**Background**

Packing plants still stack many pallets by hand: cartons and shrink-wrapped trays all day, with a cardboard sheet between layers. We need a collaborative palletizing robot arm, with its stand and vacuum gripper, that works beside people. The plants run and repair the machines themselves. The maker machines, casts, forges, moulds, forms sheet and tube, welds, coats and builds electronics, in house or through regular suppliers.

**Goals**

- Lift 10 kg of goods, on top of the gripper's own weight, at a reach of 1,300 mm from the shoulder joint to the tool's axis.
- Pick and place at heights from 150 to 1,700 mm, 700 mm from the arm's upright axis.
- Take sheets that stand upright in a rack and lay them flat.
- Grip top faces down to 450 x 150 mm, also when they are uneven or have gaps.
- Let go within 0.3 s. Keep the grip through an emergency stop or power failure.
- Turn at 120°/s in the two joints nearest the base and at 180°/s in the others.
- Repeat a position within ±0.1 mm.
- Let a plant fitter exchange one joint on site with hand tools.

**Constraints**

- 3,000 units a year.
- The arm without stand and gripper weighs at most 35 kg, so that two people can lift it.
- The stand fits a floor area of 400 x 400 mm. Concrete anchors are allowed.
- Supply: 48 V DC from an existing control box, about 350 W in a usual cycle, and air at 6 bar.
- Arm protected to IP54.
- Safety to ISO 10218-1 and ISO/TS 15066.
- Tool face to ISO 9409-1-50-4-M6.
- The arm also fits the plants' present stands: four M8 bolts on a 170 mm circle, with two opposite 8 mm pins on the same circle, midway between bolts.

# The design

## What 10 kg at 1,300 mm asks

I allow 4 kg for the gripper, so the wrist carries 14 kg. At the shoulder that is 14 × 9.81 × 1.3 = 179 N m. The level arm itself adds about 117 N m (estimate), which makes 296. The gripper's centre lies 79 mm beside the tool's axis. Turned outward, it adds 11 N m: **307 N m**. The same sum at the elbow gives **148 N m**.

An emergency stop is harder on the structure. A slipping shoulder brake passes up to 5 N m × 101 / 0.7 = 720 N m.

## Choosing the layout

| Choice | Alternative | Why it loses | Chosen |
|---|---|---|---|
| Axes | Four-axis linkage that keeps the gripper level | Can't take an upright sheet | Six rotary joints |
| Height | Foot on the floor | For a 1,700 mm stack the wrist is at 1,876 mm, 1,749 above the shoulder; the links reach 1,184 | Fixed 900 mm column |
| Joint sizes | Large module everywhere | About 5 kg more in each wrist, over a metre out | Three sizes: 150, 120 and 90 mm |
| Gear | Planetary | One arc minute of play is 0.38 mm at 1,300 mm | Strain wave, 101:1 |
| Seams | Outside flange with through screws | A 12 mm washer outside a 150 mm barrel needs about 175 mm, with open heads | Keyholes under seam rings |
| Grip | A few large cups | One cup over a gap loses the vacuum | Foam with 33 throttled cells |

At 700 mm from the upright axis the links span 1,041 mm up or down, so any column from about 710 to 1,240 mm serves both heights. A lifting column would add an axis that isn't needed.

The links measure 612 + 572.3 + 115.7 = 1,300 mm.

## One joint layout in three sizes

From output to lid come flange, reducer, motor, brake, encoders and drive board. A crossed roller bearing takes the tilting load. The motor shaft is hollow, so the leads run through the middle.

| Axis | Needs, N m | Gear's mean limit | Motor × 101 × 0.7, rated / peak | Joint peak |
|---|---|---|---|---|
| Base | acceleration only | 281 | 283 / 346 | 330 |
| Shoulder | 307 | 281 | 283 / 346 | 330 |
| Elbow | 148 | 140 | 141 / 170 | 150 |
| Wrist 1 | 38 | 49 | 49 / 64 | 56 |
| Wrist 2 | 27 | 49 | 49 / 64 | 56 |
| Wrist 3 | 11 | 49 | 49 / 64 | 56 |

The wrist figures put the load's centre at the foam. For the base, I estimate 36 kg m² fully stretched, without the rotor; 330 N m then reaches 120°/s in about 0.23 s.

## A brake that holds without power

A spring lifts a pin into the path of a star on the motor shaft, and a solenoid holds it down while the joint runs. The star is clamped between lined plates and is meant to slip before the gear is harmed: in the large joint 270 N × 2 faces × 0.35 × 24.5 mm = 4.6 N m. At most 720, 340 and 130 N m then reach gears that bear 840, 370 and 147 for a moment, if these are 70% efficient. That must be measured, and the stars shimmed lower if it is less. The lowest slip torques, 4.4, 2.05 and 0.7 N m, hold at least 1.3 times the loads above.

The price is a short drop. The shoulder can turn 120° / 101 = 1.2° before a spoke is caught, which is 27 mm at full reach. The elbow's star has two spokes, so it adds 180° / 101 = 1.8°, or 21 mm. With wrist 1 the tool can sink about 50 mm. A hand under the load could be crushed, so these three joints need spring-applied friction brakes, which grip at any angle but cost length, mass and current. They must slip at the same torques as the stars, to spare the gears.

## Tubes and column

The upper tube is 110 mm across with a 3 mm wall. At its bored end 720 N m gives 720,000 / 24,200 = 30 MPa, at most about 90 beside the pin holes, against a yield of 240. Stiffness matters more: it adds about 0.9 mm of sag at the tool (estimate), and a 60 mm tube of the same wall would add over six times that. The tubes are bonded onto spigots and cross-pinned, which keeps the axes at both ends parallel.

All the equipment with 10 kg of goods weighs about 78 kg. On a 360 mm sole plate that resists 78 × 9.81 × 0.18 = 138 N m, less than 307, so four M16 anchors are needed.

## A gripper that tolerates gaps

The foam measures 400 x 130 mm. Each 26 mm cell pulls 531 mm² × 0.06 MPa = 32 N, so seven sealed cells hold twice 10 kg. A 0.8 mm throttle behind each cell limits the leak of an open one. The suction valve is open without current, and the ejector has a non-return flap. A second valve blows air in for release: 1.95 l × 0.6 at 5 l/s takes 0.23 s.

## Materials and processes at 3,000 a year

| Pieces | Material | Process and what it asks |
|---|---|---|
| Six housings, elbow corner | Aluminium A380 | Die cast with three slides, machined, powder coated; draft, and stock on the seats |
| Seven lids | PP | Injection moulded |
| Lid gaskets, suction foam | Foam | Die cut |
| Slide rings; flat rings | PTFE; NBR | Turned and slit; cut from sleeve |
| Foot, output, tube and tool flanges | 6061-T6 | Turned, milled |
| Arm tubes, cable tubes | 6061-T6 | Drawn tube, ends turned or bored |
| Motor shafts | 42CrMo4 | Turned, seal lands hardened, ground |
| Brake stars | Spring steel | Blanked |
| Mounting plates | 5052-H32 | Blanked, then reamed and tapped |
| Lead guards | PA6 V0 | Injection moulded |
| Column | S235 | Sawn and laser cut, welded, powder coated |
| Gripper body | 6063-T6 | Extruded |
| Gripper bracket, valve cover | 6061-T6 | Milled |

18,000 housings a year justify dies; milling them from solid would turn most of each block into chips. Reducers, bearings, frameless motors, encoders, solenoids, shaft seals and pneumatic units are bought.

## Leads inside, air outside

A 48 V pair and a data lead with the stop line run from board to board through the cable tubes, side faces and arm tubes. Two grommets in each joint grip them, so the twist never reaches a plug. Moulded guards keep them off the brake star. The air hose runs outside under straps, where a fitter can replace it.

## Assembly and exchange of a joint

Each module is built from both ends of its housing, then the arm is built outward from the foot. At a seam the screw heads pass through the keyholes, the joint turns 8°, and an open spanner tightens them. To exchange a joint, the fitter opens the lids, cuts the cable ties, unplugs the leads, rolls back the flat ring, opens the slit ring, loosens the screws and reverses the turn. The shoulder's side toward the upper tube has ordinary cap screws.

## Check against the brief

- **10 kg at 1,300 mm: missed as a steady load.** Shoulder and elbow need 307 and 148 N m against mean limits of 281 and 140. With the gripper level both stay under their peaks, but the elbow has only 2 N m left to accelerate. With the gripper tilted outward at full stretch, the elbow would need about 157 N m, over its peak of 150. With 6 kg of goods and a level gripper they need about 253 and 118 N m, inside the limits. For 10 kg both joints need stronger motors. Their gears can stay: they bear repeated peaks of 433 and 204 N m (catalogue), and with an empty way back the means at full stretch are ((307³ + 172³) / 2)^(1/3) = 257 N m and likewise 122, to be checked again with the new masses and for the life of their cam bearings.
- **Reach:** met, 1,300 mm.
- **Heights at 700 mm; upright sheets:** met by geometry, with the 900 mm column and a wrist 1 that turns ±360°.
- **Top faces of 450 x 150 mm:** met for size; grip on uneven goods to be tested.
- **Release:** 0.23 s by calculation, without the valves' delay and the throttles; to be tested, and the blow-off orifice enlarged if it takes over 0.3 s.
- **Grip through a stop or power failure:** missed when a power failure also stops the compressor; not shown while air is present. A slipping base brake can slow the stretched arm at 720 / 36 = 20 rad/s², so 10 kg pull sideways with 260 N; the cells needed are to be worked out. Holding time without air is to be tested: ten open cells let in about 1 l/s and halve the vacuum in 1.95 × 0.3 / 1 = 0.6 s. The ejector needs an air receiver with a non-return valve, sized to hold the load until people are clear, and a hand valve to vent it before repairs. That time and the ejector's use of air, which set the receiver's size, are to be worked out.
- **Speeds:** motors are sized for 120 and 180°/s (2,020 and 3,030 rpm); to be tested under load.
- **±0.1 mm, 350 W, IP54:** to be tested. The flat rings are stretched only 1 to 1.7%, which is little for a seal; they need a smaller bore if water enters.
- **Safety standards:** missed until the 50 mm drop, the grip's need of air and the lack of safe joint and speed limits are put right; then to be tested. Contact is sensed from motor current, without torque sensors. At 120°/s the tool moves at 2.7 m/s, where ISO/TS 15066 allows about 0.5 against a chest (estimate), so the arm must be slowed near people.
- **Exchange with hand tools:** met by design, to be tried by a fitter.
- **3,000 a year:** the processes suit it; not costed.
- **Arm's mass:** 28.9 kg estimated without the stronger motors and friction brakes, which may add at most 6.1 kg; to be weighed.
- **Floor area:** met, 360 x 360 mm.
- **48 V and 6 bar, tool face, foot pattern:** met, with four M6 on 50 mm and four M8 on 170 mm. But moves may peak at 1,000 W: whether the control box gives that is to be asked of the buyer.

Other weak spots: the outside hose doesn't allow the full turns that the joints do. The elbow stops at ±166°, where the links meet. Safety-rated joint limits must stop the arm before a hand is crushed there or the hose tears and drops the load; their angles are to be worked out. The narrow front shaft seal leaves room for only a short lead-in cone; if trial fittings hurt the lip, the flange must be deepened for a longer one. The wrists' leads twist 360° each way in about 90 mm; their life is to be tested. The drive boards' switching margin must be measured on the first boards.

## Full stretch and power cuts still ask too much

The four changes named above aren't yet in the model that follows. All four hold up its release: three keep people from harm, and without the other the arm can't carry 10 kg at full reach.

design.py (build123d, millimetres) builds the pieces and their assembly, and ends with product, the parts list, where each made piece names the folder of its shop programs. Its other words: bodies: what moves as one, the first standing still; joins: how the copies of a body hold; joints: a tree, each at 0 in the pose drawn; stops: copies that meet at the end of a range; couples: gears, screws, belts and cables; followers: pushed along until they touch; springs: their two ends; cables: drawn only; order: each copy with the way it comes from, and how far; show: about six seconds of the product at work; stands: false if it is held, hung or bolted down; mounted: what a wall, door or bench holds; yearly: how many are made in a year; spec: the ratings, loads, sizes and flows of such a product; drives: what moves each axis; tools: tool points with their payload. Part 1 of 4:

FILE: design.py
"""Six-axis collaborative arm (10 kg, 1300 mm) on a column, with an area vacuum gripper."""

import math
from dataclasses import dataclass
from functools import cache

from build123d import *


# ---------------------------------------------------------------- axes
SHOULDER_HEIGHT, UPPER_ARM, FOREARM = 127.3, 612, 572.3
WRIST_OFFSET, WRIST_LENGTH, TOOL_LENGTH = 163.9, 115.7, 92.2
AXES = ("base", "shoulder", "elbow", "wrist 1", "wrist 2", "wrist 3")
POSE = (-6, -141.5, -75.5, 28.5, 83.5, 91)
TRAVEL = (360, 360, 166, 360, 360, 360)  # each way. The controller would let the elbow go 360 too, but the links meet
RATIO = 101

# ---------------------------------------------------------------- threads and fits
PITCH = {2.5: 0.45, 3: 0.5, 4: 0.7, 5: 0.8, 6: 1, 8: 1.25, 16: 2}
CLEARANCE = {2.5: 2.9, 3: 3.4, 4: 4.5, 5: 5.5, 6: 6.6, 8: 8.5, 16: 18}
CAP_HEAD = {2.5: (4.5, 2), 3: (5.5, 2.5), 4: (7, 3), 5: (8.5, 4), 6: (10, 5), 8: (13, 6)}  # across, key
HEX_HEAD = {3: (5.5, 2, 6, 0.5), 4: (7, 2.8, 9, 0.8), 6: (10, 4, 12, 1.6), 16: (24, 10, 30, 3)}  # ISO 4017 flats and height; ISO 7089 washer across and thick (M3: ISO 7092)
TAP_DEPTH = {3: 7.5, 4: 9.5, 5: 11, 6: 13.5}
DIN_471 = {25: (1.2, 23.9, 3), 30: (1.5, 28.6, 3.5), 40: (1.75, 37.5, 4.4)}  # thick, groove across, wide
BORE_RING = {32: (1.2, 33, 2), 37: (1.2, 38, 2), 47: (1.5, 48.2, 2.3)}  # snap rings without lugs, type SB: thick, groove across, wide
DIN_988, SHIM_T = {25: 35, 30: 42, 40: 50}, 0.3  # shims: outside by bore, and the middle of the range from 0.1 to 0.5
CORED_FROM, CORE_LENGTH, CORE_STOCK = 4, 2.7, 0.3  # from M4 on a hole has a cored lead, so many diameters deep; M3 is drilled from the solid
DRILL_POINT, JIG_RUN_ON = 140, 0.5
PRESS, BEARING_PRESS, BEARING_FLOAT, LOCATE, GEAR_FIT, BOND, RUNNING, SLIP, TUBE_BOND = 0.05, 0.01, 0.02, 0.02, 0.04, 0.03, 0.05, 0.06, 0.1  # on the diameter
TURNED_PRESS, RING_BOND = 0.08, 0.1  # a seat that isn't ground; a bonded seat that swells on its press fit
LEAD = 0.5  # lead-in chamfer
STOCK, DRAFT, RIB_DRAFT, BOSS_DRAFT, BOSS_WALL, FLANK_BOSS = 0.5, 1, 1.5, 0.55, 1.8, 9  # die castings

# ---------------------------------------------------------------- sizes that all joints share
PILOT, PILOT_DEPTH, TUBE_BOSS, GEAR_PILOT = 2.5, 3, 8, 2
BAYONET = 8  # degrees from a keyhole's eye to its stop
RING_SEAT, RING_LAND, SLIDE_RING, FLAT_RING, RING_GRIP = 1.5, 1, 0.8, 1, 0.75
SCARF, SCARF_ANGLE = 1, 40
BEARING_W, SEAL_W, FRONT_SEAL_W, WEB, RIB, SLEEVE, HUB_LAND, GROOVE_LAND = 7, 5, 4, 4, 3, 3, 8, 2
SEAL_LEAD, SEAL_LEAD_ANGLE = 1.5, 20  # the shaft enters the rear seal against its lip, over a cone to DIN 3760
NOSE_LEAD, NOSE_LEAD_ANGLE, NOSE_GAP = 0.7, 30, 0.6  # its cone for the front seal, and its room to the flange
STAR_T, STAR_NOSE, STAR_KNEE, STAR_SHORT, STAR_WAY = 1.5, 3, 0.7, 2.5, 60  # the knee as a share of the spoke, which ends short of the pin's axis
CLUTCH_T, DISC_CONE, KEY_D, KEY_DEPTH, KEY_ANGLES = 1, 0.3, 4, 1, (50, 170, 290)
WAVE_ROOM = 0.6  # from the wave spring's fitted height to solid: twice what the sizes that close on it stray together
PIN_BORE, PIN_PLAY, PIN_LEAD, PIN_L, PIN_HEAD_D, PIN_HEAD_H, PIN_SOCKET_D, PIN_SOCKET, PIN_BOSS, BRAKE_STROKE = 6, 0.08, 0.3, 16, 12, 2.5, 4.2, 6, 11, 3
PIN_D, PIN_GUIDE = PIN_BORE - PIN_PLAY, PIN_L + 0.5
SPRING_D, SPRING_WIRE, SPRING_COILS, SPRING_FITTED, SPRING_FREE = 3.8, 0.3, 10, 7.9, 14.5
SOLENOID_D, SOLENOID_H, SOLENOID_NOSE, SOLENOID_PITCH, ROD_D = 11, 18, 6, 0.75, 2
MAGNET_T, READ_GAP, HEAD_L, HEAD_W, HEAD_H, HEAD_SCREW = 2.5, 0.5, 12, 15, 3.8, 2.5
PLATE_T, PLATE_LIFT, SPACER, BOARD_T, BOARD_HOLE, POWER_PIN = 3, 11.5, 12, 1.6, 3.2, 2
POST_ANGLES, DOWEL_ANGLES, PLATE_DOWEL, PLATE_DOWEL_L = (30, 150, 270), (240, 330), 2, 8
DOWEL_SLOT_L, DOWEL_SLOT_W = 3, PLATE_DOWEL + 0.03  # the mounting plate's slot for its second dowel
HUB_SKIRT, HUB_COLLAR, HUB_SCREW, HUB_SCREW_L, HUB_FLAT, HUB_WAY = 2, 3.6, 2.5, 5, 0.3, 150  # the encoder hub, and its set screw on a flat of the cable tube
HUB_TOP, HUB_SCREW_Z = MAGNET_T + HUB_COLLAR, MAGNET_T + HUB_SCREW / 2 + 0.35
BLOCK_L, BLOCK_W, BLOCK_H, BLOCK_PITCH, BLOCK_SCREW, BLOCK_TAP, GAP_PAD = 50, 8, 11, 30, 3, 8, 1.2  # the heat block under the transistors
SIDE_WAY, BRAKE_WAY, ENCODER_WAY, MOTOR_WAY, TUBE_WAY = 0, 90, 122, 212, 285  # where the leads rise, degrees from the branch
NOTCHES, NOTCH_R = {SIDE_WAY: 17, ENCODER_WAY: 13, MOTOR_WAY: 17}, 1.5  # their widths in plate and board
GUARD_WAYS, GUARD_W, GUARD_WALL, GUARD_REACH, GUARD_GAP, GUARD_PLAY, GUARD_DRAFT = (SIDE_WAY, MOTOR_WAY), 14, 1.2, 6, 1.2, 0.05, 0.5
BARB, BARB_W, BARB_AT, BARB_HOLE, BARB_WEB = 0.5, 2, 5, 4, 4.6  # the catches on the guard's jaws, and their hole, measured from the notch's floor
BARB_WINDOW = 2.6  # wider than the barbs, so that the mould's finger tapers toward them
TONGUE_W, TONGUE_NECK, TIE_W, TIE_T, TIE_HEAD, TIE_LIFT = 9, 6, 2.5, 1, (3.5, 4.5, 4.5), 3.25  # the guard's tongue, and the cable tie's middle above the board
GROMMET_L, GROMMET_SINK, GROMMET_STEP, GROMMET_RIM, GROMMET_WEB, GROMMET_PRESS, GROMMET_FLANGES = 8, 3, 0.5, 1.5, 0.8, 0.3, (1, 2.5)
GROMMET_Z = GROMMET_SINK - TUBE_BOSS
DATA_WIRE, FLAT_CABLE, BRAKE_WIRE = 2, 1, 1.4
LATCH_BODY, LATCH_W = 4.7, 3.4
PLUGS = {"Power": (10, 5.2, 16, 2, 5), "Motor": (15, 5.2, 16, 3, 5),  # long, wide, high when mated, poles, pitch; "Feed" and "Data" lie on their board
         "Wrist": (6.9, 7.8, 17.5, 2, 3), "Feed": (6.9, 17.5, 7.8, 2, 3), "Data": (5.6, 6, 3.4, 3, 1.25),
         "Signal": (6, 4.5, 8, 2, 2), "Bus": (5.6, 3.4, 6, 3, 1.25), "Encoder": (9.4, 3.4, 6, 6, 1.25), "Tool": (12, 3.4, 4, 8, 1.25)}

# ---------------------------------------------------------------- lids
LID_WALL, LID_BAND, LID_PROUD, LID_TILT, LID_SCREW = 2.2, 5.5, 1.3, 2, 3
LID_LIP, LID_PLAY = 1, 0.25  # the lip laps the housing and takes knocks from the side
LID_ROWS = ((1, 0), (0.985, 0.28), (0.96, 0.56), (0.92, 0.77), (0.85, 0.9), (0.74, 0.96), (0.55, 0.988), (0.3, 1))  # share of radius, share of height
GASKET_T, GASKET_FITTED, GASKET_W = 3, 2.1, 3.1  # closed-cell EPDM foam


@dataclass(frozen=True)
class Size:
    """A joint module. Its z runs from the output face to the lid; the side branch points along +x."""

    name: str
    r: float  # barrel and branch
    a: float  # output face to the branch's axis
    b: float  # joint axis to the side face
    rim: float  # branch's axis to the middle of the sloping rim
    slope: float
    top: float  # branch's axis to the lid's crown
    crotch: float  # blend between barrel and branch
    flange: float  # thickness of the output flange's rim
    gap: float  # room for the seam screws' heads
    lid_r: float
    lid_angles: tuple
    seam_m: float
    seam_l: float
    seam_r: float
    seam_angles: tuple
    wall: float
    pilot_r: float
    window_r: float
    hub: float  # output flange's thickness under the rigid ring
    pitch_r: float
    spline_r: float
    spline_t: float
    race_r: float
    gear_r: float
    race_t: float
    brim: float
    gear_m: float
    ring_r: float
    ring_l: float
    out_r: float
    out_l: float
    bearing: str
    journal: float
    bearing_d: float
    front_seal_d: float
    wave: tuple  # wave spring: turns, strip, waves, free height, newtons
    land: float
    shaft_bore: float
    knurl: float  # its length under the rotor hub
    tube_d: float
    tube_bore: float
    stator_d: float
    stator_l: float
    turns: float
    rotor_d: float
    rotor_bore: float
    z_star: float
    disc: tuple  # disc spring: outside, inside, thick, newtons
    discs: int
    star: tuple  # spokes; widths of the ring, a spoke's root and its knee; fillet
    pin_r: float
    magnet_r: float
    post_m: float
    pillar: float
    wire: float
    tube_wire: float  # the 48 V leads in its cable tube
    power: str  # their plugs
    amps: int  # the motor's peak
    fuse: int  # amperes, where the 48 V go on in thinner wire
    torque: tuple  # rated, peak
    speed: float

    z_mouth = property(lambda j: j.flange + j.gap)
    z_race = property(lambda j: j.hub + j.spline_t)
    z_seat = property(lambda j: j.z_race + j.race_t + j.brim)
    z_front = property(lambda j: j.hub + GEAR_PILOT - BEARING_W)
    z_nose = property(lambda j: j.z_cup + NOSE_GAP)
    z_cup = property(lambda j: j.z_front - j.wave_gap - FRONT_SEAL_W)  # floor of the front seal's seat
    z_under = property(lambda j: min(j.z_cup - 2, -PILOT_DEPTH))
    z_rear = property(lambda j: j.z_seat + WEB - BEARING_W)
    z_retainer = property(lambda j: j.z_rear - BORE_RING[j.bearing_d][0])
    z_seal = property(lambda j: j.z_retainer - GROOVE_LAND - SEAL_W)
    z_stator = property(lambda j: j.z_star - 2.5 - j.stator_l)
    z_stack = property(lambda j: j.z_stator + j.turns)
    z_sleeve = property(lambda j: j.z_stator + j.stator_l - j.turns)
    z_nest = property(lambda j: j.z_star - CLUTCH_T - DISC_CONE - j.discs * j.disc[2])
    z_shim = property(lambda j: j.z_nest - SHIM_T)
    z_keyway = property(lambda j: j.z_star - CLUTCH_T - DISC_CONE)
    z_clip = property(lambda j: j.z_star + STAR_T + CLUTCH_T)
    z_pin = property(lambda j: j.z_star - BRAKE_STROKE - (PIN_HEAD_H - STAR_T) / 2)
    z_guide = property(lambda j: j.z_pin - 0.5)  # the solenoid closes before the pin's head lands
    z_spring = property(lambda j: j.z_pin - PIN_L + PIN_SOCKET + 0.05 - SPRING_FITTED)
    z_plate = property(lambda j: j.z_star + PLATE_LIFT)
    z_shaft = property(lambda j: j.z_plate - HEAD_H - READ_GAP)
    z_magnet = property(lambda j: j.z_plate + PLATE_T + HEAD_H + READ_GAP)
    z_board = property(lambda j: j.z_plate + PLATE_T + SPACER)
    z_tie = property(lambda j: j.z_board + BOARD_T + TIE_LIFT)
    z_pillar = property(lambda j: j.z_board + BOARD_T + j.pillar)
    z_head = property(lambda j: j.gear_m - 2)  # floor of the output screws' counterbores
    bearing_seat = property(lambda j: j.bearing_d - BEARING_PRESS)
    seal_d = property(lambda j: j.bearing_d + 3)
    seal_land = property(lambda j: j.journal + 5)
    wave_gap = property(lambda j: j.wave[0] * j.wave[1] + WAVE_ROOM)
    wave_w = property(lambda j: (j.bearing_d - j.front_seal_d - 1) / 2)
    ring_seat_r = property(lambda j: j.r - FLAT_RING - SLIDE_RING)
    bush_d = property(lambda j: j.tube_d + 1)
    grommet_r = property(lambda j: j.tube_bore / 2 + GROMMET_STEP)
    encoder_bore = property(lambda j: j.tube_d - 2)
    hub_bore = property(lambda j: j.journal - 1)
    star_bore = property(lambda j: j.journal + 5)
    way_r = property(lambda j: j.r - j.wall - 4.5)  # posts and rising leads
    notch_r = property(lambda j: j.way_r - 3.5)  # the floor of the leads' way
    plate_r = property(lambda j: j.way_r + 3.2)
    board_r = property(lambda j: j.lid_r + 4.5)


TWELVE, FOUR = tuple(range(15, 360, 30)), (45, 135, 225, 315)
LARGE = Size("Large", r=75, a=89.3, b=86.7, rim=61, slope=14, top=91, crotch=1.5, flange=4.5, gap=6.5, lid_r=62, lid_angles=FOUR,
             seam_m=6, seam_l=18, seam_r=66.5, seam_angles=TWELVE, wall=3, pilot_r=61, window_r=17, hub=11,
             pitch_r=40.5, spline_r=55, spline_t=14, race_r=57.5, gear_r=71, race_t=23, brim=3.5, gear_m=5, ring_r=66, ring_l=35, out_r=50, out_l=30,
             bearing="6807", journal=35, bearing_d=47, front_seal_d=42, wave=(3, 0.5, 4, 4.1, 250), land=38, shaft_bore=29, knurl=8, tube_d=19, tube_bore=13,
             stator_d=100, stator_l=56, turns=8, rotor_d=60, rotor_bore=48, z_star=119, disc=(61.5, 40.5, 0.55, 54), discs=5, star=(3, 6, 16, 8.5, 28),
             pin_r=64, magnet_r=24.5, post_m=4, pillar=20, wire=2.8, tube_wire=2.8, power="Power", amps=27, fuse=20, torque=(281, 330), speed=120)
MEDIUM = Size("Medium", r=60, a=73, b=68, rim=48, slope=15, top=78, crotch=2, flange=4, gap=4.5, lid_r=48, lid_angles=FOUR,
              seam_m=4, seam_l=12, seam_r=53, seam_angles=TWELVE, wall=2.6, pilot_r=49, window_r=14, hub=9,
              pitch_r=31.5, spline_r=42.5, spline_t=10, race_r=44.5, gear_r=55, race_t=20, brim=3, gear_m=4, ring_r=51, ring_l=30, out_r=37.5, out_l=25,
              bearing="6805", journal=25, bearing_d=37, front_seal_d=32, wave=(2, 0.6, 3, 3.4, 160), land=28, shaft_bore=20, knurl=0, tube_d=19, tube_bore=13,
              stator_d=85, stator_l=43, turns=5, rotor_d=52, rotor_bore=42, z_star=93, disc=(46.5, 30.5, 0.5, 44), discs=4, star=(2, 5, 11, 6.5, 20),
              pin_r=48.5, magnet_r=24.5, post_m=3, pillar=18, wire=2.2, tube_wire=1.8, power="Power", amps=20, fuse=12, torque=(140, 150), speed=180)
SMALL = Size("Small", r=45, a=61.7, b=54, rim=36, slope=17, top=63.5, crotch=4, flange=3.5, gap=3.5, lid_r=34, lid_angles=(60, 180, 300),
             seam_m=3, seam_l=10, seam_r=39.5, seam_angles=(30, 60, 90, 120, 150, 210, 240, 270, 300, 330), wall=2.3, pilot_r=36.5, window_r=11, hub=8,
             pitch_r=25.5, spline_r=34.5, spline_t=9, race_r=34, gear_r=41.5, race_t=16, brim=3, gear_m=3, ring_r=38, ring_l=25, out_r=30.5, out_l=20,
             bearing="6804", journal=20, bearing_d=32, front_seal_d=26, wave=(2, 0.4, 3, 2.7, 85), land=22, shaft_bore=16, knurl=0, tube_d=15, tube_bore=10,
             stator_d=60, stator_l=24, turns=3.5, rotor_d=35, rotor_bore=28, z_star=69.5, disc=(39.6, 25.5, 0.4, 37), discs=2, star=(3, 4.5, 9, 5, 12),
             pin_r=35, magnet_r=19.5, post_m=3, pillar=18, wire=1.8, tube_wire=1.8, power="Wrist", amps=8, fuse=0, torque=(49, 56), speed=180)
SIZES = (LARGE, LARGE, MEDIUM, SMALL, SMALL, SMALL)
RING_ANGLES = tuple(range(0, 360, 30))
REDUCER_ANGLES = tuple(a for a in RING_ANGLES if a != BRAKE_WAY)  # the brake pin's boss is hollow; eleven screws on this circle hold more than the output's twelve

# ---------------------------------------------------------------- foot, tubes, corner, tool flange
FOOT_D, FOOT_EDGE, FOOT_CONE, FOOT_FLOOR, FOOT_BOLT_R, FOOT_BOLT, FOOT_POCKET, FOOT_FAN = 190, 12, 28, 5, 85, 8, 19, 60
FOOT_PIN, FOOT_PIN_DEPTH, FOOT_PIN_ANGLES = 8, 8, (0, 180)
FOOT_SLOT_L, FOOT_SLOT_W = 10, FOOT_PIN + 0.04  # the slot in the underside for the second pin
FOOT_H = SHOULDER_HEIGHT - LARGE.a
INLET_W, INLET_H, INLET_L, INLET_R, INLET_Z, INLET_FACE = 36, 24, 34, 5, 19, 73  # the cable inlet at the back
INLET_SCREW, INLET_SCREWS = 3, [(x, 88) for x in (-11, 11)]
INLET_M, INLET_PITCH, INLET_THREAD, INLET_PLAY = 16, 1.5, 12, 0.4  # the arm cable's socket
INLET_BORE, INLET_END = INLET_M - INLET_PITCH, INLET_FACE + INLET_L
EARTH_STUD, EARTH_M, EARTH_LUG_T, EARTH_LUG_L = (20, 10, FOOT_FLOOR), 3, 1.2, 13
UPPER_D, UPPER_WALL, FORE_D, FORE_WALL, SPIGOT, SPIGOT_WALL = 110, 3, 85, 2.5, 30, 3.5  # walls and bonded spigots
ROOT_T, ROOT_COLLAR, END_COLLAR = 8, 13, {MEDIUM: 7, SMALL: 3}
TUBE_SKIM, CROSS_PIN, CROSS_PIN_L, CROSS_PIN_Z, CROSS_PIN_ANGLES = 0.25, 3, 6, 5, (0, 180)  # each tube end is bored, faced, bonded and pinned
UPPER_L = UPPER_ARM - LARGE.b - MEDIUM.b - ROOT_COLLAR - (MEDIUM.z_mouth + RING_SEAT + END_COLLAR[MEDIUM])
CORNER_A = LARGE.a + LARGE.b - MEDIUM.a - (WRIST_OFFSET - WRIST_LENGTH)
CORNER_B, CORNER_SPREAD, CORNER_CROTCH, CORNER_POST, CORNER_PILLAR, CORNER_HOLE = 86, 50, 5, 18, 90, 22
CORNER_LID = CORNER_POST + CORNER_PILLAR - MEDIUM.z_pillar  # the medium lid's place on the corner
FORE_L = FOREARM - CORNER_B - SMALL.b - (SMALL.z_mouth + RING_SEAT + END_COLLAR[SMALL])
TOOL_H = TOOL_LENGTH - SMALL.a
ISO_SPIGOT, ISO_STEP, ISO_RECESS, ISO_DEPTH, ISO_R, ISO_M, ISO_THREAD, ISO_PIN = 63, 6.5, 31.5, 6, 25, 6, 9, 6  # ISO 9409-1-50-4-M6
TOOL_CLOCK = 90  # pin hole and socket lie along the gripper
TOOL_LEDGE, TOOL_BOARD_R, TOOL_SCREW_R, TOOL_SCREW_ANGLES, TOOL_TAP = 16.5, 33, 27, (90, 180, 270), 6
TOOL_PAD, TOOL_PAD_H, TOOL_RELIEF_R = 6, 0.8, 34.5  # the board lies on pads, so that its tracks and vias stay off the metal
TOOL_PAD_ANGLES = (0, *TOOL_SCREW_ANGLES)
SOCKET_Z, SOCKET_FACE, SOCKET_M, SOCKET_PITCH, SOCKET_FLAT = 9.5, 42, 8, 1, 16

# ---------------------------------------------------------------- column
COLUMN_W, COLUMN_WALL, COLUMN_R = 110, 5, 10
COLUMN_H = 900
CAP_W, CAP_R, COLUMN_PLATE, VENT = 190, 40, 15, 30
SOLE_W, SOLE_R, ANCHOR_PITCH, ANCHOR, GUSSET_W, GUSSET_H, GUSSET_T, GUSSET_NOSE = 360, 20, 290, 16, 105, 150, 8, 15
HOOK_L, HOOK_W, HOOK_H, HOOK_LIP, HOOK_T, HOOK_Z, HOOK_PITCH, HOOK_SCREW = 110, 52, 48, 32, 4, 832, 60, 5

# ---------------------------------------------------------------- gripper: x across, y along, z toward the work
GRIP_L, GRIP_W, GRIP_H, GRIP_WALL, GRIP_OFFSET, GRIP_SHIFT = 400, 130, 50, 3.5, 78, -14
SLOT_X, SLOT_MOUTH, SLOT_W, SLOT_H = 50, 7, 13, 8
SPINE_W, SPINE_H, SPINE_TAP = 12, 17, 11.5  # its blind threads leave the vacuum chamber shut
COVER_SCREWS = [(x, 5) for x in (-38, -14, 14, 38)] + [(x, GRIP_H - 5) for x in (-59, -20, 20, 59)]
COVER_M, COVER_TAP, BEAD_R, BLANK_COVER, VALVE_COVER, COVER_SEAL = 4, 12, 4.5, 5, 25, 1
FOAM_T, CELL_D, CELL_PITCH, CELLS, THROTTLE = 12, 26, (40, 36), (3, 11), 0.8
BRACKET_W, BRACKET_T, BRACKET_L, BRACKET_R, BRACKET_PAIR, BRACKET_SINK, GRIPPER_SINK, BRACKET_PILOT = 80, 22, 150, 8, 20, 9, 11.5, 3
BRACKET_SLOT_L, BRACKET_SLOT_W, BRACKET_SLOT_DEPTH = 8, ISO_PIN + 0.04, ISO_DEPTH + 1  # the slot for the tool flange's pin
EJECTOR_L, EJECTOR_W, EJECTOR_H, EJECTOR_Y, EJECTOR_PITCH, EJECTOR_M, PORT_X, PORT_D = 126, 92, 30, 132, 80, 5, -26, 12
EJECTOR_LID, EJECTOR_SEAM, EJECTOR_LID_M, EJECTOR_LID_INSET = 5, 0.6, 3, 9  # its cover
VALVE_L, VALVE_W, VALVE_H, VALVE_X, VALVE_PITCH, VALVE_M = 52, 24, 34, 38, 40, 3
SWITCH_X, SWITCH_M, SENSE_Z, SENSE_D, BLOW_X = -25, 5, 24, 4.2, 27
HOSE_D, STRAP_W, STRAP_T = 8, 30, 2
UPPER_STRAPS, FORE_STRAPS, COLUMN_STRAPS = (175, 375), (100, 390), (745, 335)


# ================================================================ helpers
def tan(degrees):
    return math.tan(math.radians(degrees))


def polar(r, angle, across=0):
    c, s = math.cos(math.radians(angle)), math.sin(math.radians(angle))
    return r * c - across * s, r * s + across * c


def circle_of(r, angles, z=0):
    return [(*polar(r, a), z) for a in angles]


def grid(pitch, counts):
    return [((i - (counts[0] - 1) / 2) * pitch[0], (k - (counts[1] - 1) / 2) * pitch[1]) for i in range(counts[0]) for k in range(counts[1])]


def head_screws(j):
    return [polar(j.magnet_r + 3.5, ENCODER_WAY, side * 4.5) for side in (-1, 1)]


def turn(angle):
    return Rot(0, 0, angle)


FLIP, BACK = Rot(180, 0, 0), Rot(-90, 0, 0)


def side_face(j):
    return Pos(j.b, 0, j.a) * Rot(0, 90, 0)


def radial(r, angle, z):
    """A place on a barrel, with z pointing outward."""
    return turn(angle) * Pos(r, 0, z) * Rot(0, 90, 0)


def rim_place(j, lift=0):
    return Location((0, 0, j.a + j.rim + lift), (0, -j.slope, 0))


def outline(*corners, plane=Plane.XY):
    """A closed sketch. A corner's third number is its chamfer, or its radius if negative."""
    points, rounds = [], []
    for before, here, after in zip(corners[-1:] + corners[:-1], corners, corners[1:] + corners[:1]):
        at, size = Vector(here[:2]), here[2] if len(here) > 2 else 0
        points += [at + (Vector(p[:2]) - at).normalized() * size for p in (before, after)] if size > 0 else [at]
        rounds += [(at, -size)] * (size < 0)
    if sum(p.cross(q).Z for p, q in zip(points, points[1:] + points[:1])) < 0:
        points.reverse()
    with BuildSketch(plane) as sketch:
        Polygon(*points, align=None)
        for at, radius in rounds:
            fillet(sketch.vertices().sort_by_distance(at)[0], radius)
    return sketch.sketch


def section(*corners):
    """Half the section of a round piece, as (radius, z)."""
    return outline(*corners, plane=Plane.XZ)


def band(r0, r1, z0, z1, edge=0):
    return section((r0, z0), (r1, z0, edge), (r1, z1, edge), (r0, z1))


def drill_depth(m, depth):
    return depth + 2 * PITCH[m]


@cache
def drilled(d, depth):
    """A blind hole down from z = 0, with the drill's point."""
    with BuildPart() as hole:
        revolve(section((0, 0), (d / 2, 0), (d / 2, -depth), (0, -depth - d / 2 / tan(DRILL_POINT / 2))), Axis.Z)
    return hole.part


@cache
def tapped(m, depth=None):
    """A blind thread down from z = 0, with its tap drill."""
    depth, core = depth or TAP_DEPTH[m], (m - PITCH[m]) / 2
    floor = drill_depth(m, depth)
    with BuildPart() as hole:
        revolve(section((0, 0), (m / 2, 0), (m / 2, -depth), (core, -depth), (core, -floor), (0, -floor - core / tan(DRILL_POINT / 2))), Axis.Z)
    return hole.part


@cache
def reamed(d, depth, run_on=1):
    """A blind pin hole down from z = 0; the drill goes a little further."""
    with BuildPart() as hole:
        add(drilled(d - 0.2, depth + run_on))
        revolve(band(0, d / 2, -depth, 0), Axis.Z)
    return hole.part


def core_pin(d, depth):
    """A die's pin, down from z = 0, with the draft that A380 wants at that depth."""
    with BuildPart() as pin:
        revolve(section((0, 0), (d / 2, 0), (d / 2 - math.sqrt(depth) / 6, -depth, -0.8), (0, -depth)), Axis.Z)
    return pin.part


def cored_lead(drill):
    d = drill - 2 * CORE_STOCK
    return core_pin(d, round(CORE_LENGTH * d))


def boss(width, r0, r1, z0, z1, draft=RIB_DRAFT):
    """A drafted boss at r0, tied along +x to the wall at r1."""
    with BuildPart() as part:
        with BuildSketch(Plane.XY.offset(z0)):
            with Locations(((r0 + r1) / 2, 0)):
                SlotCenterToCenter(r1 - r0, width + 2 * (z1 - z0) * tan(draft))
        extrude(amount=z1 - z0, taper=draft)
    return part.part


ON_BASE, UNDER = (Align.CENTER, Align.CENTER, Align.MIN), (Align.CENTER, Align.CENTER, Align.MAX)


def tee(r, branch, a, b, z0, z1, crotch, spread):
    """A barrel with a side branch that flows into it: the blend is tight in the crotch and broad on the flanks."""
    around, rows = 48, [[] for _ in range(7)]
    for k in range(around):
        down, across = polar(1, k * 360 / around)
        swing = math.asin(spread / r * across)
        normal = Vector(math.cos(swing), math.sin(swing), 0)
        start = Vector(b, branch * across, a - branch * down)
        end = normal * r + Vector(0, 0, a - (branch + crotch) * down * (1 + 0.3 * across**2 * (branch / r) ** 4))
        mitre = Vector(math.sqrt(r**2 - (0.96 * branch * across) ** 2), start.Y, start.Z)
        lean = mitre - end - normal * (mitre - end).dot(normal)
        curve = Edge.make_bezier(start, start + (mitre - start) * 0.75, end + lean * 0.75, end)
        for i, row in enumerate(rows):
            row.append(curve.position_at(i / (len(rows) - 1)))
    loops = [Wire([Edge.make_spline(row, periodic=True, parameters=list(range(around + 1)))]) for row in rows]
    barrel = Solid.make_cylinder(r, z1 - z0, Plane((0, 0, z0), x_dir=(-1, 0, 0), z_dir=(0, 0, 1)))
    mantle = barrel.faces().filter_by(GeomType.CYLINDER)[0].make_holes([loops[-1]])
    return Solid(Shell([mantle, Shell.make_loft(loops).face(), Face(loops[0]), *barrel.faces().filter_by(GeomType.PLANE)])).fix()


# ================================================================ joint housings
@cache
def housing_skin(j):
    body = tee(j.r, j.r, j.a, j.b + STOCK, j.z_mouth - STOCK, j.a + j.top, j.crotch, j.r - 0.3)
    return body.split(Plane(rim_place(j)), Keep.BOTTOM)


def inside_r(j, z):
    """The barrel's drafted inside."""
    return j.r - j.wall - (j.a + j.r - z) * tan(DRAFT)


@cache
def gear_room(j):
    """What the slide at the output end forms: the reducer's bore and the hub for seal and bearing."""
    z0, seat, floor, hub = j.z_mouth - STOCK - 1, j.z_seat - STOCK, j.z_seat + STOCK, j.seal_d / 2 + SLEEVE
    bore, seal, race, shoulder = j.gear_r - STOCK, j.seal_d / 2 - STOCK, j.bearing_d / 2 - STOCK, j.z_rear + BEARING_W
    with BuildPart() as room:
        revolve(section((0, z0), (bore, z0), (bore - (seat - j.z_mouth) * tan(DRAFT), seat, -1), (j.race_r, seat), (j.race_r - 1, floor),
                        (hub + 0.5, floor, -1.5), (hub, j.z_seal), (seal, j.z_seal), (seal - 0.2, j.z_seal + SEAL_W - STOCK), (race, j.z_seal + SEAL_W - STOCK),
                        (race - 0.3, shoulder - STOCK), (race - 1.3, shoulder - STOCK), (race - 1.5, shoulder + 2.5), (0, shoulder + 2.5)), Axis.Z)
        if j.gear_m >= CORED_FROM:
            with Locations(*circle_of(j.ring_r, REDUCER_ANGLES, seat)):
                add(FLIP * cored_lead(j.gear_m - PITCH[j.gear_m]))
        with Locations((*polar(j.ring_r - 1, BRAKE_WAY), seat)):  # a stout pin cores out the brake pin's boss
            add(FLIP * core_pin(2 * j.gear_m - 1, j.z_guide - PIN_L - WEB - seat))
    return room.part


@cache
def motor_room(j):
    """What the slide at the lid end forms: the stator's sleeve, the screw bosses, the plate's posts and the brake pin's boss."""
    floor, top, seat, sleeve = j.z_seat + WEB, j.a + j.top, j.stator_d / 2 - STOCK, j.stator_d / 2 + SLEEVE
    lean, hub, tall = (j.z_sleeve - floor) * tan(DRAFT), j.bearing_d / 2 + SLEEVE, j.z_seat + drill_depth(j.gear_m, TAP_DEPTH[j.gear_m]) + 2.5
    narrow = j.way_r - sleeve < 6  # no room for die steel between bosses and sleeve: they run together
    with BuildPart() as room:
        revolve(section((0, floor + 2.5), (hub, floor + 2.5), (hub + 0.3, floor, -1.5), (seat - 1.9, floor, -1), (seat - 1.5, j.z_stack + STOCK),
                        (seat - (j.z_sleeve - j.z_stack) * tan(DRAFT), j.z_stack + STOCK), (seat, j.z_sleeve), (sleeve, j.z_sleeve), (sleeve + lean, floor, -1.5),
                        (inside_r(j, floor), floor, -1.5), (inside_r(j, top), top), (0, top)), Axis.Z)
        with Locations(*map(turn, RING_ANGLES)):
            add(boss(2 * j.gear_m, sleeve + 0.5 if narrow else j.ring_r, j.r, floor - 1, tall), mode=Mode.SUBTRACT)
            if not narrow:
                add(boss(RIB, sleeve, j.r, floor - 1, tall - 1, DRAFT), mode=Mode.SUBTRACT)
        with Locations(*map(turn, POST_ANGLES + DOWEL_ANGLES)):
            add(boss(j.post_m + 2 * BOSS_WALL, j.way_r, j.r, floor - 1, j.z_plate + STOCK, BOSS_DRAFT), mode=Mode.SUBTRACT)
            if narrow:
                add(boss(2 * j.post_m, sleeve + 1, j.r, floor - 1, j.z_sleeve - 0.5, BOSS_DRAFT), mode=Mode.SUBTRACT)
        with Locations(turn(BRAKE_WAY)):
            add(boss(PIN_BOSS, max(j.pin_r, j.stator_d / 2 + 1 + PIN_BOSS / 2), j.r, floor - 1, j.z_guide, BOSS_DRAFT), mode=Mode.SUBTRACT)
            if j.pin_r - sleeve < 8:
                add(boss(2 * RIB + 0.2, sleeve + 1, j.r, floor - 1, j.z_sleeve - 0.5, BOSS_DRAFT), mode=Mode.SUBTRACT)
            add(Pos(j.pin_r, 0, j.z_guide) * cored_lead(PIN_BORE - 0.2))
    return room.part


@cache
def side_room(j):
    """What the slide at the side face forms: a wheel of ribbed pockets round the cable window."""
    deep, edge, barrel = j.b - min(0.5 * j.r, 29), j.r - j.wall, j.r - 0.3
    lean, low = deep * tan(DRAFT), j.z_under - 0.5
    with BuildPart() as wheel:
        revolve(section((0, 1), (edge, 1), (edge - lean, -deep), (j.window_r + RIB + lean, -deep), (j.window_r + RIB, low), (0, low)), Axis.Z)
        for angle in j.seam_angles:
            width = min(j.seam_m + 2 * BOSS_WALL, FLANK_BOSS) if 45 <= angle % 180 <= 135 else 2 * (j.seam_r - j.pilot_r + STOCK)  # a die can't core out the long bosses on the flanks, so they are only 1.5 to 2.2 d wide
            with Locations(turn(angle)):
                add(boss(j.wall, j.window_r + RIB / 2, j.r, -deep - 1, low, DRAFT), mode=Mode.SUBTRACT)
                add(boss(width, j.pilot_r - STOCK + width / 2, j.r, -deep - 1, STOCK, BOSS_DRAFT), mode=Mode.SUBTRACT)
    with BuildPart() as room:
        add(side_face(j) * wheel.part)
        revolve(turn(180) * section((0, 0), (j.gear_r + j.wall, 0), (j.gear_r + j.wall - 0.5, j.z_seat), (barrel - j.r * tan(DRAFT), j.a - j.r / 4), (barrel, j.a + j.r), (0, j.a + j.r)), Axis.Z, mode=Mode.SUBTRACT)
        with Locations(side_face(j)):
            Cone(j.window_r - 0.6, j.window_r, j.b - j.way_r + 1, align=UNDER)
            if j.seam_m >= CORED_FROM:
                with Locations(*circle_of(j.seam_r, j.seam_angles, STOCK + 0.2)):
                    add(cored_lead(j.seam_m - PITCH[j.seam_m]))
        revolve(section((0, 0), (inside_r(j, 0), 0), (inside_r(j, 2 * j.a), 2 * j.a), (0, 2 * j.a)), Axis.Z, mode=Mode.SUBTRACT)
    return room.part


def pilot_recess(j):
    """Faces a seam at z = 0, and sinks the seat for the mating flange's pilot."""
    with BuildPart() as recess:
        revolve(section((0, 1), (j.r + 1, 1), (j.r + 1, 0), (j.pilot_r + LEAD, 0), (j.pilot_r, -LEAD), (j.pilot_r, -PILOT_DEPTH), (0, -PILOT_DEPTH)), Axis.Z)
    return recess.part


def make_housing(j):
    step, seal, race, stator = j.ring_seat_r, j.seal_d / 2, j.bearing_seat / 2, j.stator_d / 2
    with BuildPart() as housing:
        add(housing_skin(j))
        for room in (gear_room(j), motor_room(j), side_room(j)):
            add(room, mode=Mode.SUBTRACT)
        # mouth, seat of the seam rings, reducer's bore and shoulder
        revolve(section((j.race_r - 1.5, 0), (j.r + 1, 0), (j.r + 1, j.z_mouth + RING_SEAT), (step, j.z_mouth + RING_SEAT), (step, j.z_mouth),
                        (j.gear_r + LEAD, j.z_mouth), (j.gear_r, j.z_mouth + LEAD), (j.gear_r, j.z_seat), (j.race_r - 1.5, j.z_seat)), Axis.Z, mode=Mode.SUBTRACT)
        # seats of lip seal, H7, and rear bearing, M7
        revolve(section((0, j.z_seal), (seal + LEAD, j.z_seal), (seal, j.z_seal + LEAD), (seal, j.z_seal + SEAL_W), (race, j.z_seal + SEAL_W, LEAD),
                        (race, j.z_rear + BEARING_W), (0, j.z_rear + BEARING_W)), Axis.Z, mode=Mode.SUBTRACT)
        # groove of the ring that holds the rear bearing on its shoulder, and so the shaft both ways
        revolve(band(race - 1, BORE_RING[j.bearing_d][1] / 2, j.z_retainer, j.z_rear + 0.1), Axis.Z, mode=Mode.SUBTRACT)
        # stator's seat
        revolve(section((0, j.z_stack), (stator, j.z_stack), (stator, j.z_sleeve - LEAD), (stator + LEAD, j.z_sleeve), (0, j.z_sleeve)), Axis.Z, mode=Mode.SUBTRACT)
        # the posts are faced: they set the encoders' reading gaps
        revolve(band(j.plate_r - 10, j.plate_r + 0.4, j.z_plate, j.z_plate + 1), Axis.Z, mode=Mode.SUBTRACT)
        with Locations(side_face(j)):
            add(pilot_recess(j), mode=Mode.SUBTRACT)
            with Locations(*circle_of(j.seam_r, j.seam_angles)):
                add(tapped(j.seam_m), mode=Mode.SUBTRACT)
        with Locations(*circle_of(j.ring_r, REDUCER_ANGLES, j.z_seat)):
            add(FLIP * tapped(j.gear_m), mode=Mode.SUBTRACT)
        with Locations(*circle_of(j.way_r, POST_ANGLES, j.z_plate)):
            add(tapped(j.post_m), mode=Mode.SUBTRACT)
        with Locations(*circle_of(j.way_r, DOWEL_ANGLES, j.z_plate)):
            add(reamed(PLATE_DOWEL, PLATE_DOWEL_L - PLATE_T, JIG_RUN_ON), mode=Mode.SUBTRACT)
        # the brake pin's guide, H7
        with Locations((*polar(j.pin_r, BRAKE_WAY), j.z_guide)):
            add(reamed(PIN_BORE, PIN_GUIDE, JIG_RUN_ON), mode=Mode.SUBTRACT)
            Cone(PIN_BORE / 2, PIN_BORE / 2 + PIN_LEAD, PIN_LEAD, align=UNDER, mode=Mode.SUBTRACT)
    return housing.part


# ================================================================ lids and seals
def sloping_circle(r, z, slope):
    with BuildSketch(Plane(Location((0, 0, z), (0, -slope, 0)))) as sketch:
        Ellipse(r / math.cos(math.radians(slope)), r)
    return sketch.sketch


@cache
def lid_dome(j, wall=0):
    """Sections that tip from the rim's slope to the crown's; with a wall, the room inside."""
    r, z0 = j.r - 0.2 - wall, j.a + j.rim + GASKET_FITTED - (0.5 if wall else 0)
    height = j.a + j.top - wall - z0
    flank = Edge.make_spline([Vector(r * share, height * rise) for share, rise in LID_ROWS])
    with BuildPart() as dome:
        loft([sloping_circle(p.X, z0 + p.Y, j.slope + (LID_TILT - j.slope) * p.Y / height) for p in (flank.position_at(k / 17) for k in range(18))])
    return dome.part


@cache
def lid_outside(j):
    z0, floor = j.a + j.rim - LID_LIP, j.z_pillar + LID_WALL
    with BuildPart() as lid:
        loft([sloping_circle(j.r + LID_PROUD - less, z0 + up, j.slope) for less, up in ((0, 0), (0.1, LID_BAND - 1), (3.1, LID_BAND + 0.6))], ruled=True)
        add(lid_dome(j))
        with Locations(*[Pos(0, 0, floor) * turn(a) * FLIP for a in j.lid_angles]):  # notches for the screw heads
            add(boss(CAP_HEAD[LID_SCREW][0] + 1.3, j.lid_r, j.r, -18, 0, 3), mode=Mode.SUBTRACT)
    return lid.part


@cache
def lid_inside(j):
    with BuildPart() as room:
        add(lid_dome(j, LID_WALL))
        loft([sloping_circle(j.r + LID_PLAY + more, j.a + j.rim + up, j.slope) for more, up in ((0.05, -LID_LIP - 0.5), (0, GASKET_FITTED))], ruled=True)
        with Locations(*[Pos(0, 0, j.z_pillar) * turn(a) * FLIP for a in j.lid_angles]):
            add(boss(CAP_HEAD[LID_SCREW][0] + 1 + 2 * LID_WALL, j.lid_r, j.r, -20, 0.8, 3), mode=Mode.SUBTRACT)
        with Locations(*circle_of(j.lid_r, j.lid_angles, j.z_pillar)):  # each pillar ends in a shallow cup
            Cone(4, 3.6, 1, align=UNDER)
            Cylinder(CLEARANCE[LID_SCREW] / 2, LID_WALL, align=ON_BASE)
    return room.part


def make_lid(j):
    with BuildPart() as lid:
        add(lid_outside(j))
        add(lid_inside(j), mode=Mode.SUBTRACT)
    return lid.part


def make_gasket(j):
    r, stretch = j.r - 0.1, 1 / math.cos(math.radians(j.slope))
    with BuildPart() as gasket:
        with BuildSketch():
            Ellipse(r * stretch, r)
            Ellipse((r - GASKET_W) * stretch, r - GASKET_W, mode=Mode.SUBTRACT)
        extrude(amount=GASKET_T)
    return gasket.part


def scarf_offset(j):
    return j.ring_seat_r * math.sin(math.radians(SCARF_ANGLE))


def make_slide_ring(j):
    """A slanting cut lets it open over the seam, close on its seats and grow when warm."""
    with BuildPart() as ring:
        revolve(band(j.ring_seat_r, j.r - FLAT_RING, j.flange - RING_LAND + 0.2, j.z_mouth + RING_SEAT), Axis.Z)
        with Locations((j.r / 2, scarf_offset(j))):
            Box(j.r, SCARF, j.a, mode=Mode.SUBTRACT)
    return ring.part


def make_flat_ring(j):
    """Presses the slide ring onto both its seats, between two shoulders. Its bore is drawn as made, 1.5 mm under size."""
    with BuildPart() as ring:
        revolve(band(j.r - FLAT_RING - RING_GRIP, j.r, j.flange - RING_LAND + 0.3, j.z_mouth + RING_SEAT), Axis.Z)
    return ring.part


# ================================================================ output side
def keyholes(j):
    """The seam screws' heads pass the eyes; a turn of the joint brings their shanks to the slots' ends, which clock it."""
    with BuildSketch() as holes:
        for angle in j.seam_angles:
            SlotArc(Edge.make_circle(j.seam_r, start_angle=angle, end_angle=angle + BAYONET), CLEARANCE[j.seam_m])
            with Locations(polar(j.seam_r, angle + BAYONET)):
                Circle(eye_d(j) / 2)
    return holes.sketch


def eye_d(j):
    return HEX_HEAD[j.seam_m][2] + 0.5


def tube_end_d(j):
    return j.tube_d - 1


def make_output_flange(j):
    bore, pilot, race, top, gear = tube_end_d(j) / 2, j.pilot_r - SLIP / 2, (j.bearing_d + BEARING_FLOAT) / 2, j.hub + GEAR_PILOT, j.pitch_r + 2 - LOCATE / 2
    land, edge, floor, cup = j.ring_seat_r - SLIP / 2, j.flange - RING_LAND, j.z_front - j.wave_gap, j.front_seal_d / 2
    with BuildPart() as flange:
        revolve(section((bore, -TUBE_BOSS), (bore + 2.5, -TUBE_BOSS, LEAD), (bore + 2.5, j.z_under), (cup + 2.5, j.z_under), (cup + 2.5, -PILOT),
                        (pilot, -PILOT, LEAD), (pilot, 0), (j.r, 0, 0.4), (j.r, edge, 0.2),
                        (land, edge), (land, j.flange, 0.15), (j.spline_r, j.flange), (j.spline_r, j.hub, LEAD), (gear, j.hub), (gear, top, 0.3), (race, top, LEAD), (race, floor),
                        (cup, floor, 0.3), (cup, j.z_cup), (bore, j.z_cup, 0.2)), Axis.Z)
        extrude(keyholes(j), j.flange, both=True, mode=Mode.SUBTRACT)
        with Locations(*[Pos(p) * FLIP for p in circle_of(j.out_r, RING_ANGLES, -PILOT)]):
            CounterBoreHole(CLEARANCE[j.gear_m] / 2, (CAP_HEAD[j.gear_m][0] + 0.5) / 2, PILOT + j.z_head)
    return flange.part


def make_cable_tube(j):
    """Turns with the output, and carries its angle back to the absolute encoder. It is bonded into the flange, and its far end runs in the plate's bush."""
    r, end, journal, seat = j.tube_d / 2, (tube_end_d(j) - BOND) / 2, (tube_end_d(j) - RUNNING) / 2, (j.encoder_bore - LOCATE) / 2
    bore, ledge, step, shoulder, top = j.tube_bore / 2, GROMMET_Z + GROMMET_L, j.z_plate - 2, j.z_magnet - HUB_SKIRT, j.z_magnet + HUB_TOP
    with BuildPart() as tube:
        revolve(section((j.grommet_r, -TUBE_BOSS, LEAD), (end, -TUBE_BOSS, 0.3), (end, j.z_cup), (r, j.z_cup), (r, step), (journal, step), (journal, shoulder, 0.2),
                        (seat, shoulder), (seat, top, 0.3), (bore, top, LEAD), (bore, ledge), (j.grommet_r, ledge)), Axis.Z)
        with Locations(radial(j.encoder_bore / 2 - HUB_FLAT, 0, top)):
            Box(2 * HUB_COLLAR, j.tube_d, 1, align=ON_BASE, mode=Mode.SUBTRACT)
    return tube.part


def encoder_collar_r(j):
    return j.tube_d / 2 + 4


def make_encoder_hub(j):
    """A set screw holds it, so that the joint can be opened again."""
    bore, seat, collar = j.encoder_bore / 2, j.tube_d / 2 + 3 - BOND / 2, encoder_collar_r(j)
    with BuildPart() as hub:
        revolve(section((bore, -HUB_SKIRT, 0.1), (seat, -HUB_SKIRT, LEAD), (seat, MAGNET_T), (collar, MAGNET_T), (collar, HUB_TOP, 0.3), (bore, HUB_TOP, 0.2)), Axis.Z)
        with Locations(radial(0, 0, HUB_SCREW_Z)):
            Cylinder(HUB_SCREW / 2, collar + 1, align=ON_BASE, mode=Mode.SUBTRACT)
    return hub.part

# ================================================================ strain wave gear set and crossed roller bearing (bought)
def make_flexspline(j):
    """Hat type, 200 teeth; its brim is fast to the housing."""
    z, lip = j.z_seat - j.brim, j.hub + GEAR_PILOT + 0.7
    with BuildPart() as hat:
        revolve(section((j.pitch_r - 0.8, lip), (j.pitch_r, lip), (j.pitch_r, j.z_race), (j.pitch_r - 0.3, j.z_race + 1), (j.pitch_r - 0.3, z),
                        (j.gear_r - GEAR_FIT / 2, z), (j.gear_r - GEAR_FIT / 2, j.z_seat, LEAD), (j.race_r, j.z_seat), (j.race_r, z + 0.5), (j.pitch_r - 0.8, z + 0.5)), Axis.Z)
        with Locations(*circle_of(j.ring_r, RING_ANGLES, z)):
            Hole(CLEARANCE[j.gear_m] / 2)
    return hat.part


def make_rigid_ring(j):
    """202 teeth; it is the output."""
    with BuildPart() as ring:
        revolve(section((j.pitch_r + 2, j.hub, 0.3), (j.spline_r, j.hub, LEAD), (j.spline_r, j.z_race, LEAD), (j.pitch_r + 2, j.z_race), (j.pitch_r + 2, j.z_race + 1),
                        (j.pitch_r + 0.1, j.z_race + 1, 0.8), (j.pitch_r + 0.1, j.hub + GEAR_PILOT + 0.3), (j.pitch_r + 2, j.hub + GEAR_PILOT + 0.3)), Axis.Z)
        with Locations(*circle_of(j.out_r, RING_ANGLES, j.hub)):
            Hole(CLEARANCE[j.gear_m] / 2)
    return ring.part


def make_wave_generator(j):
    """The cam with its flexible ball bearing, drawn round"""
    r, z0 = j.pitch_r - 0.85, j.hub + GEAR_PILOT + 1
    with BuildPart() as cam:
        revolve(band(j.land / 2, r, z0, j.z_race, 0.3), Axis.Z)
        for z in (z0, j.z_race - 1):
            revolve(band(r * 0.8, r * 0.95, z, z + 1), Axis.Z, mode=Mode.SUBTRACT)
    return cam.part


def roller_track(j, play):
    middle, half = j.z_race + j.race_t / 2, j.gear_m - 1.7
    return (j.race_r + play, middle - half), (j.race_r + play + half, middle), (j.race_r + play, middle + half)


def make_inner_race(j):
    top = j.z_race + j.race_t - 1
    with BuildPart() as race:
        revolve(section((j.pitch_r + 2, j.z_race), (j.race_r - 0.05, j.z_race), *roller_track(j, -0.05), (j.race_r - 0.05, top), (j.pitch_r + 2, top)), Axis.Z)
        with Locations(*circle_of(j.out_r, RING_ANGLES, j.z_race)):
            Cylinder(j.gear_m / 2, TAP_DEPTH[j.gear_m], align=ON_BASE, mode=Mode.SUBTRACT)
    return race.part


def make_outer_race(j):
    z0, top, r = j.z_race + 0.5, j.z_race + j.race_t, j.gear_r - GEAR_FIT / 2
    with BuildPart() as race:
        revolve(section((r, z0, LEAD), (j.race_r, z0), *roller_track(j, 0), (j.race_r, top), (r, top, LEAD)), Axis.Z)
        with Locations(*circle_of(j.ring_r, RING_ANGLES, z0)):
            Hole(CLEARANCE[j.gear_m] / 2)
    return race.part


# ================================================================ motor, shaft and brake
def make_bearing_ring(j, outer):
    split, far, middle = j.journal / 2 + (1.95 if outer else 1.9), (j.bearing_d if outer else j.journal) / 2, BEARING_W / 2
    with BuildPart() as ring:
        revolve(section((far, 0, 0.3), (split, 0), (split, middle - 0.8), (split + 0.8, middle), (split, middle + 0.8), (split, BEARING_W), (far, BEARING_W, 0.3)), Axis.Z)
    return ring.part


def make_lip_seal(shaft, bore, width):
    """Its open side, at z = 0, faces the grease."""
    r0, r1 = shaft / 2, bore / 2
    wall = (r1 - r0) / 4
    with BuildPart() as seal:
        revolve(section((r1, 0), (r1, width, 0.4), (r0 + 0.7 * wall, width), (r0, 1.6), (r0, 1), (r0 + wall, 0.6), (r0 + 1.7 * wall, width - wall), (r1 - wall, width - wall), (r1 - wall, 0)), Axis.Z)
    return seal.part


def seal_cones(j):
    """The lead-ins for the front and the rear lip seal, each as two points (radius, z)."""
    journal, land = (j.journal + BEARING_PRESS) / 2, j.seal_land / 2
    return ([(journal - NOSE_LEAD, j.z_nose), (journal, j.z_nose + NOSE_LEAD / tan(NOSE_LEAD_ANGLE))],
            [(land, j.z_rear - SEAL_LEAD / tan(SEAL_LEAD_ANGLE)), (land - SEAL_LEAD, j.z_rear)])


def make_motor_shaft(j):
    """The large one has a straight knurl, DIN 82 RAA 0.8, under the pilot of its hub seat. Its teeth stand 0.15 proud, and are left off"""
    bore, journal, land, cam, seat = j.shaft_bore / 2, (j.journal + BEARING_PRESS) / 2, j.seal_land / 2, (j.land + PRESS) / 2, (j.hub_bore + (TURNED_PRESS if j.knurl else PRESS)) / 2
    shoulder, step = j.z_front + BEARING_W, j.z_rear + BEARING_W + HUB_LAND
    front, rear = seal_cones(j)
    with BuildPart() as shaft:
        revolve(section((bore, j.z_nose, LEAD), *front, (journal, shoulder), (cam, shoulder, 0.3), (cam, j.z_race), (land, j.z_race),
                        *rear, (journal, j.z_rear), (journal, step, 0.2), (seat, step),
                        (seat, j.z_shaft, LEAD), (bore, j.z_shaft, LEAD)), Axis.Z)
    return shaft.part


def make_stator(j):
    r0, r1, top = j.rotor_d / 2 + 0.6, (j.stator_d - SLIP) / 2, j.z_stator + j.stator_l
    with BuildPart() as stator:
        revolve(section((r0 + 1, j.z_stator, -1.5), (r1 - 3, j.z_stator, -1.5), (r1 - 3, j.z_stack), (r1, j.z_stack, 0.3), (r1, j.z_sleeve), (r1 - 3, j.z_sleeve),
                        (r1 - 3, top, -1.5), (r0 + 1, top, -1.5), (r0 + 1, j.z_sleeve), (r0, j.z_sleeve), (r0, j.z_stack), (r0 + 1, j.z_stack)), Axis.Z)
    return stator.part


def make_rotor(j):
    with BuildPart() as rotor:
        revolve(band(j.rotor_bore / 2, j.rotor_d / 2, j.z_stack - 1, j.z_sleeve + 1, 0.4), Axis.Z)
    return rotor.part


def key_r(j):
    """Centres of the round keyways that drive the clutch plates."""
    return (j.star_bore + KEY_D) / 2 - KEY_DEPTH


def make_rotor_hub(j):
    """It grips the shaft on two short lands of different sizes, and stops on the rear bearing's inner ring.
    The large one grows 0.02 a side off its shaft at 100 C, so the knurl cuts into its upper land: that alone holds over 100 N m, hot or cold."""
    bore, wide, skirt = j.hub_bore / 2, (j.journal + BEARING_PRESS - PRESS) / 2, j.journal / 2 + 2
    seat, star, magnet = (j.rotor_bore - SLIP) / 2, (j.star_bore - 0.2) / 2, (j.star_bore - 1 - RING_BOND) / 2
    z0, land, ledge = j.z_rear + BEARING_W, j.z_shaft - HUB_LAND - j.knurl, j.z_shaft - MAGNET_T
    clip, groove_d, _ = DIN_471[j.star_bore]
    with BuildPart() as hub:
        revolve(section((wide, z0, 0.3), (skirt, z0, LEAD), (skirt, j.z_stack - 1), (seat, j.z_stack - 1, LEAD), (seat, j.z_sleeve + 1), (seat + 1.5, j.z_sleeve + 1),
                        (seat + 1.5, j.z_shim, 0.3), (star, j.z_shim), (star, ledge), (magnet, ledge), (magnet, j.z_shaft, 0.3), (bore, j.z_shaft), (bore, land), (wide, land - 1.5)), Axis.Z)
        revolve(band(groove_d / 2, star + 1, j.z_clip - 0.1, j.z_clip + clip), Axis.Z, mode=Mode.SUBTRACT)
        with Locations(*circle_of(key_r(j), KEY_ANGLES, j.z_keyway)):
            Cylinder(KEY_D / 2, j.z_shaft - j.z_keyway, align=ON_BASE, mode=Mode.SUBTRACT)
    return hub.part


def make_clutch_plate(j):
    """Steel, lined on both sides and keyed to the hub, so that only lining and star slide on each other."""
    with BuildPart() as plate:
        with BuildSketch():
            Circle(j.disc[0] / 2)
            Circle(j.star_bore / 2, mode=Mode.SUBTRACT)
            with Locations(*circle_of(key_r(j), KEY_ANGLES)):
                Circle(KEY_D / 2 - 0.05)
        extrude(amount=CLUTCH_T)
    return plate.part


def make_brake_star(j):
    """The spoke that meets the pin takes the blow by bending. It swells toward its root as the moment does, so that its whole length is strained alike."""
    spokes, width, root, knee_w, blend = j.star
    bore, tip = j.star_bore / 2, j.pin_r - STAR_SHORT
    ring = bore + width
    knee = ring + STAR_KNEE * (tip - ring)
    spoke = outline((bore, -root / 2), (knee, -knee_w / 2), (tip, -STAR_NOSE / 2, -1), (tip, STAR_NOSE / 2, -1), (knee, knee_w / 2), (bore, root / 2))
    with BuildPart() as star:
        with BuildSketch() as blank:
            Circle(ring)
            with PolarLocations(0, spokes):
                add(spoke)
            fillet([corner for corner in blank.vertices() if abs(math.hypot(corner.X, corner.Y) - ring) < 0.01], blend)
        extrude(amount=STAR_T)
        Hole(j.star_bore / 2)
    return star.part


def make_shim(j):
    """Lies under the disc springs, and is picked to set the slip torque."""
    with BuildPart() as shim:
        revolve(band(j.star_bore / 2, DIN_988[j.star_bore] / 2, 0, SHIM_T), Axis.Z)
    return shim.part


def make_disc_spring(j):
    """A nest of these presses clutch plates and star against the circlip; the last is drawn 0.1 into its plate. The slots are left off"""
    outer, inner, strip = j.disc[0] / 2, j.disc[1] / 2, j.disc[2]
    with BuildPart() as disc:
        revolve(section((inner, 0), (outer, DISC_CONE + 0.1), (outer, DISC_CONE + 0.1 + strip), (inner, strip)), Axis.Z)
    return disc.part


def make_wave_washer(j):
    """Preloads both bearings, at 125, 100 and 65 N/mm: in a gap 0.3 too wide it still gives more than the cam's thrust at peak torque (208, 121 and 56 N).
    The rear bearing's retaining ring takes the greater thrust of a brake stop. Drawn 0.1 into flange and outer ring."""
    thick, waves, outside = j.wave_gap - WAVE_ROOM, j.wave[2], j.bearing_d / 2 - 0.2
    rise = (WAVE_ROOM + 0.2) / 2
    rims = [Edge.make_spline([Vector(*polar(r, a), rise - 0.1 + rise * math.cos(math.radians(waves * a))) for a in range(0, 360, 60 // waves)], periodic=True) for r in (outside - j.wave_w, outside)]
    with BuildPart() as washer:
        add(Solid.extrude(Face.make_surface_from_curves(*rims), (0, 0, thick)))
    return washer.part


def make_snap_ring(j):
    thick, groove, wide = DIN_471[j.star_bore]
    with BuildPart() as ring:
        revolve(band(groove / 2, groove / 2 + wide, 0, thick), Axis.Z, 340)
    return ring.part


def make_retaining_ring(j):
    thick, groove, wide = BORE_RING[j.bearing_d]
    with BuildPart() as ring:
        revolve(band(groove / 2 - wide, groove / 2, 0, thick), Axis.Z, 340)
    return ring.part


def make_brake_pin():
    """Its spring sits in its tail; the plunger only pushes on its head."""
    with BuildPart() as pin:
        revolve(section((0, -PIN_L), (PIN_D / 2, -PIN_L, 0.3), (PIN_D / 2, 0), (PIN_HEAD_D / 2, 0), (PIN_HEAD_D / 2, PIN_HEAD_H, 0.3), (0, PIN_HEAD_H)), Axis.Z)
        with Locations((0, 0, -PIN_L)):
            add(FLIP * drilled(PIN_SOCKET_D, PIN_SOCKET), mode=Mode.SUBTRACT)
    return pin.part


def make_brake_spring():
    with BuildPart() as spring:
        revolve(band(SPRING_D / 2 - SPRING_WIRE, SPRING_D / 2, 0, SPRING_FITTED), Axis.Z)
    return spring.part


def make_solenoid():
    bore, nose = ROD_D / 2 + 0.05, SOLENOID_NOSE / 2
    with BuildPart() as solenoid:
        revolve(section((bore, -PLATE_T), (nose, -PLATE_T, 0.3), (nose, 0), (SOLENOID_D / 2, 0), (SOLENOID_D / 2, SOLENOID_H, 1), (bore, SOLENOID_H)), Axis.Z)
    return solenoid.part


def make_plunger():
    """Drawn pushed down, as under power. Its collar stops on the solenoid's nose; the button frees the brake by hand."""
    r, tip, collar = ROD_D / 2, SMALL.z_pin + PIN_HEAD_H - SMALL.z_plate - PLATE_T, -PLATE_T - BRAKE_STROKE
    with BuildPart() as plunger:
        revolve(section((0, tip), (r, tip, 0.3), (r, collar - 1), (2, collar - 1), (2, collar), (r, collar), (r, SOLENOID_H), (2, SOLENOID_H),
                        (2, SOLENOID_H + 2, 0.4), (0, SOLENOID_H + 2)), Axis.Z)
    return plunger.part
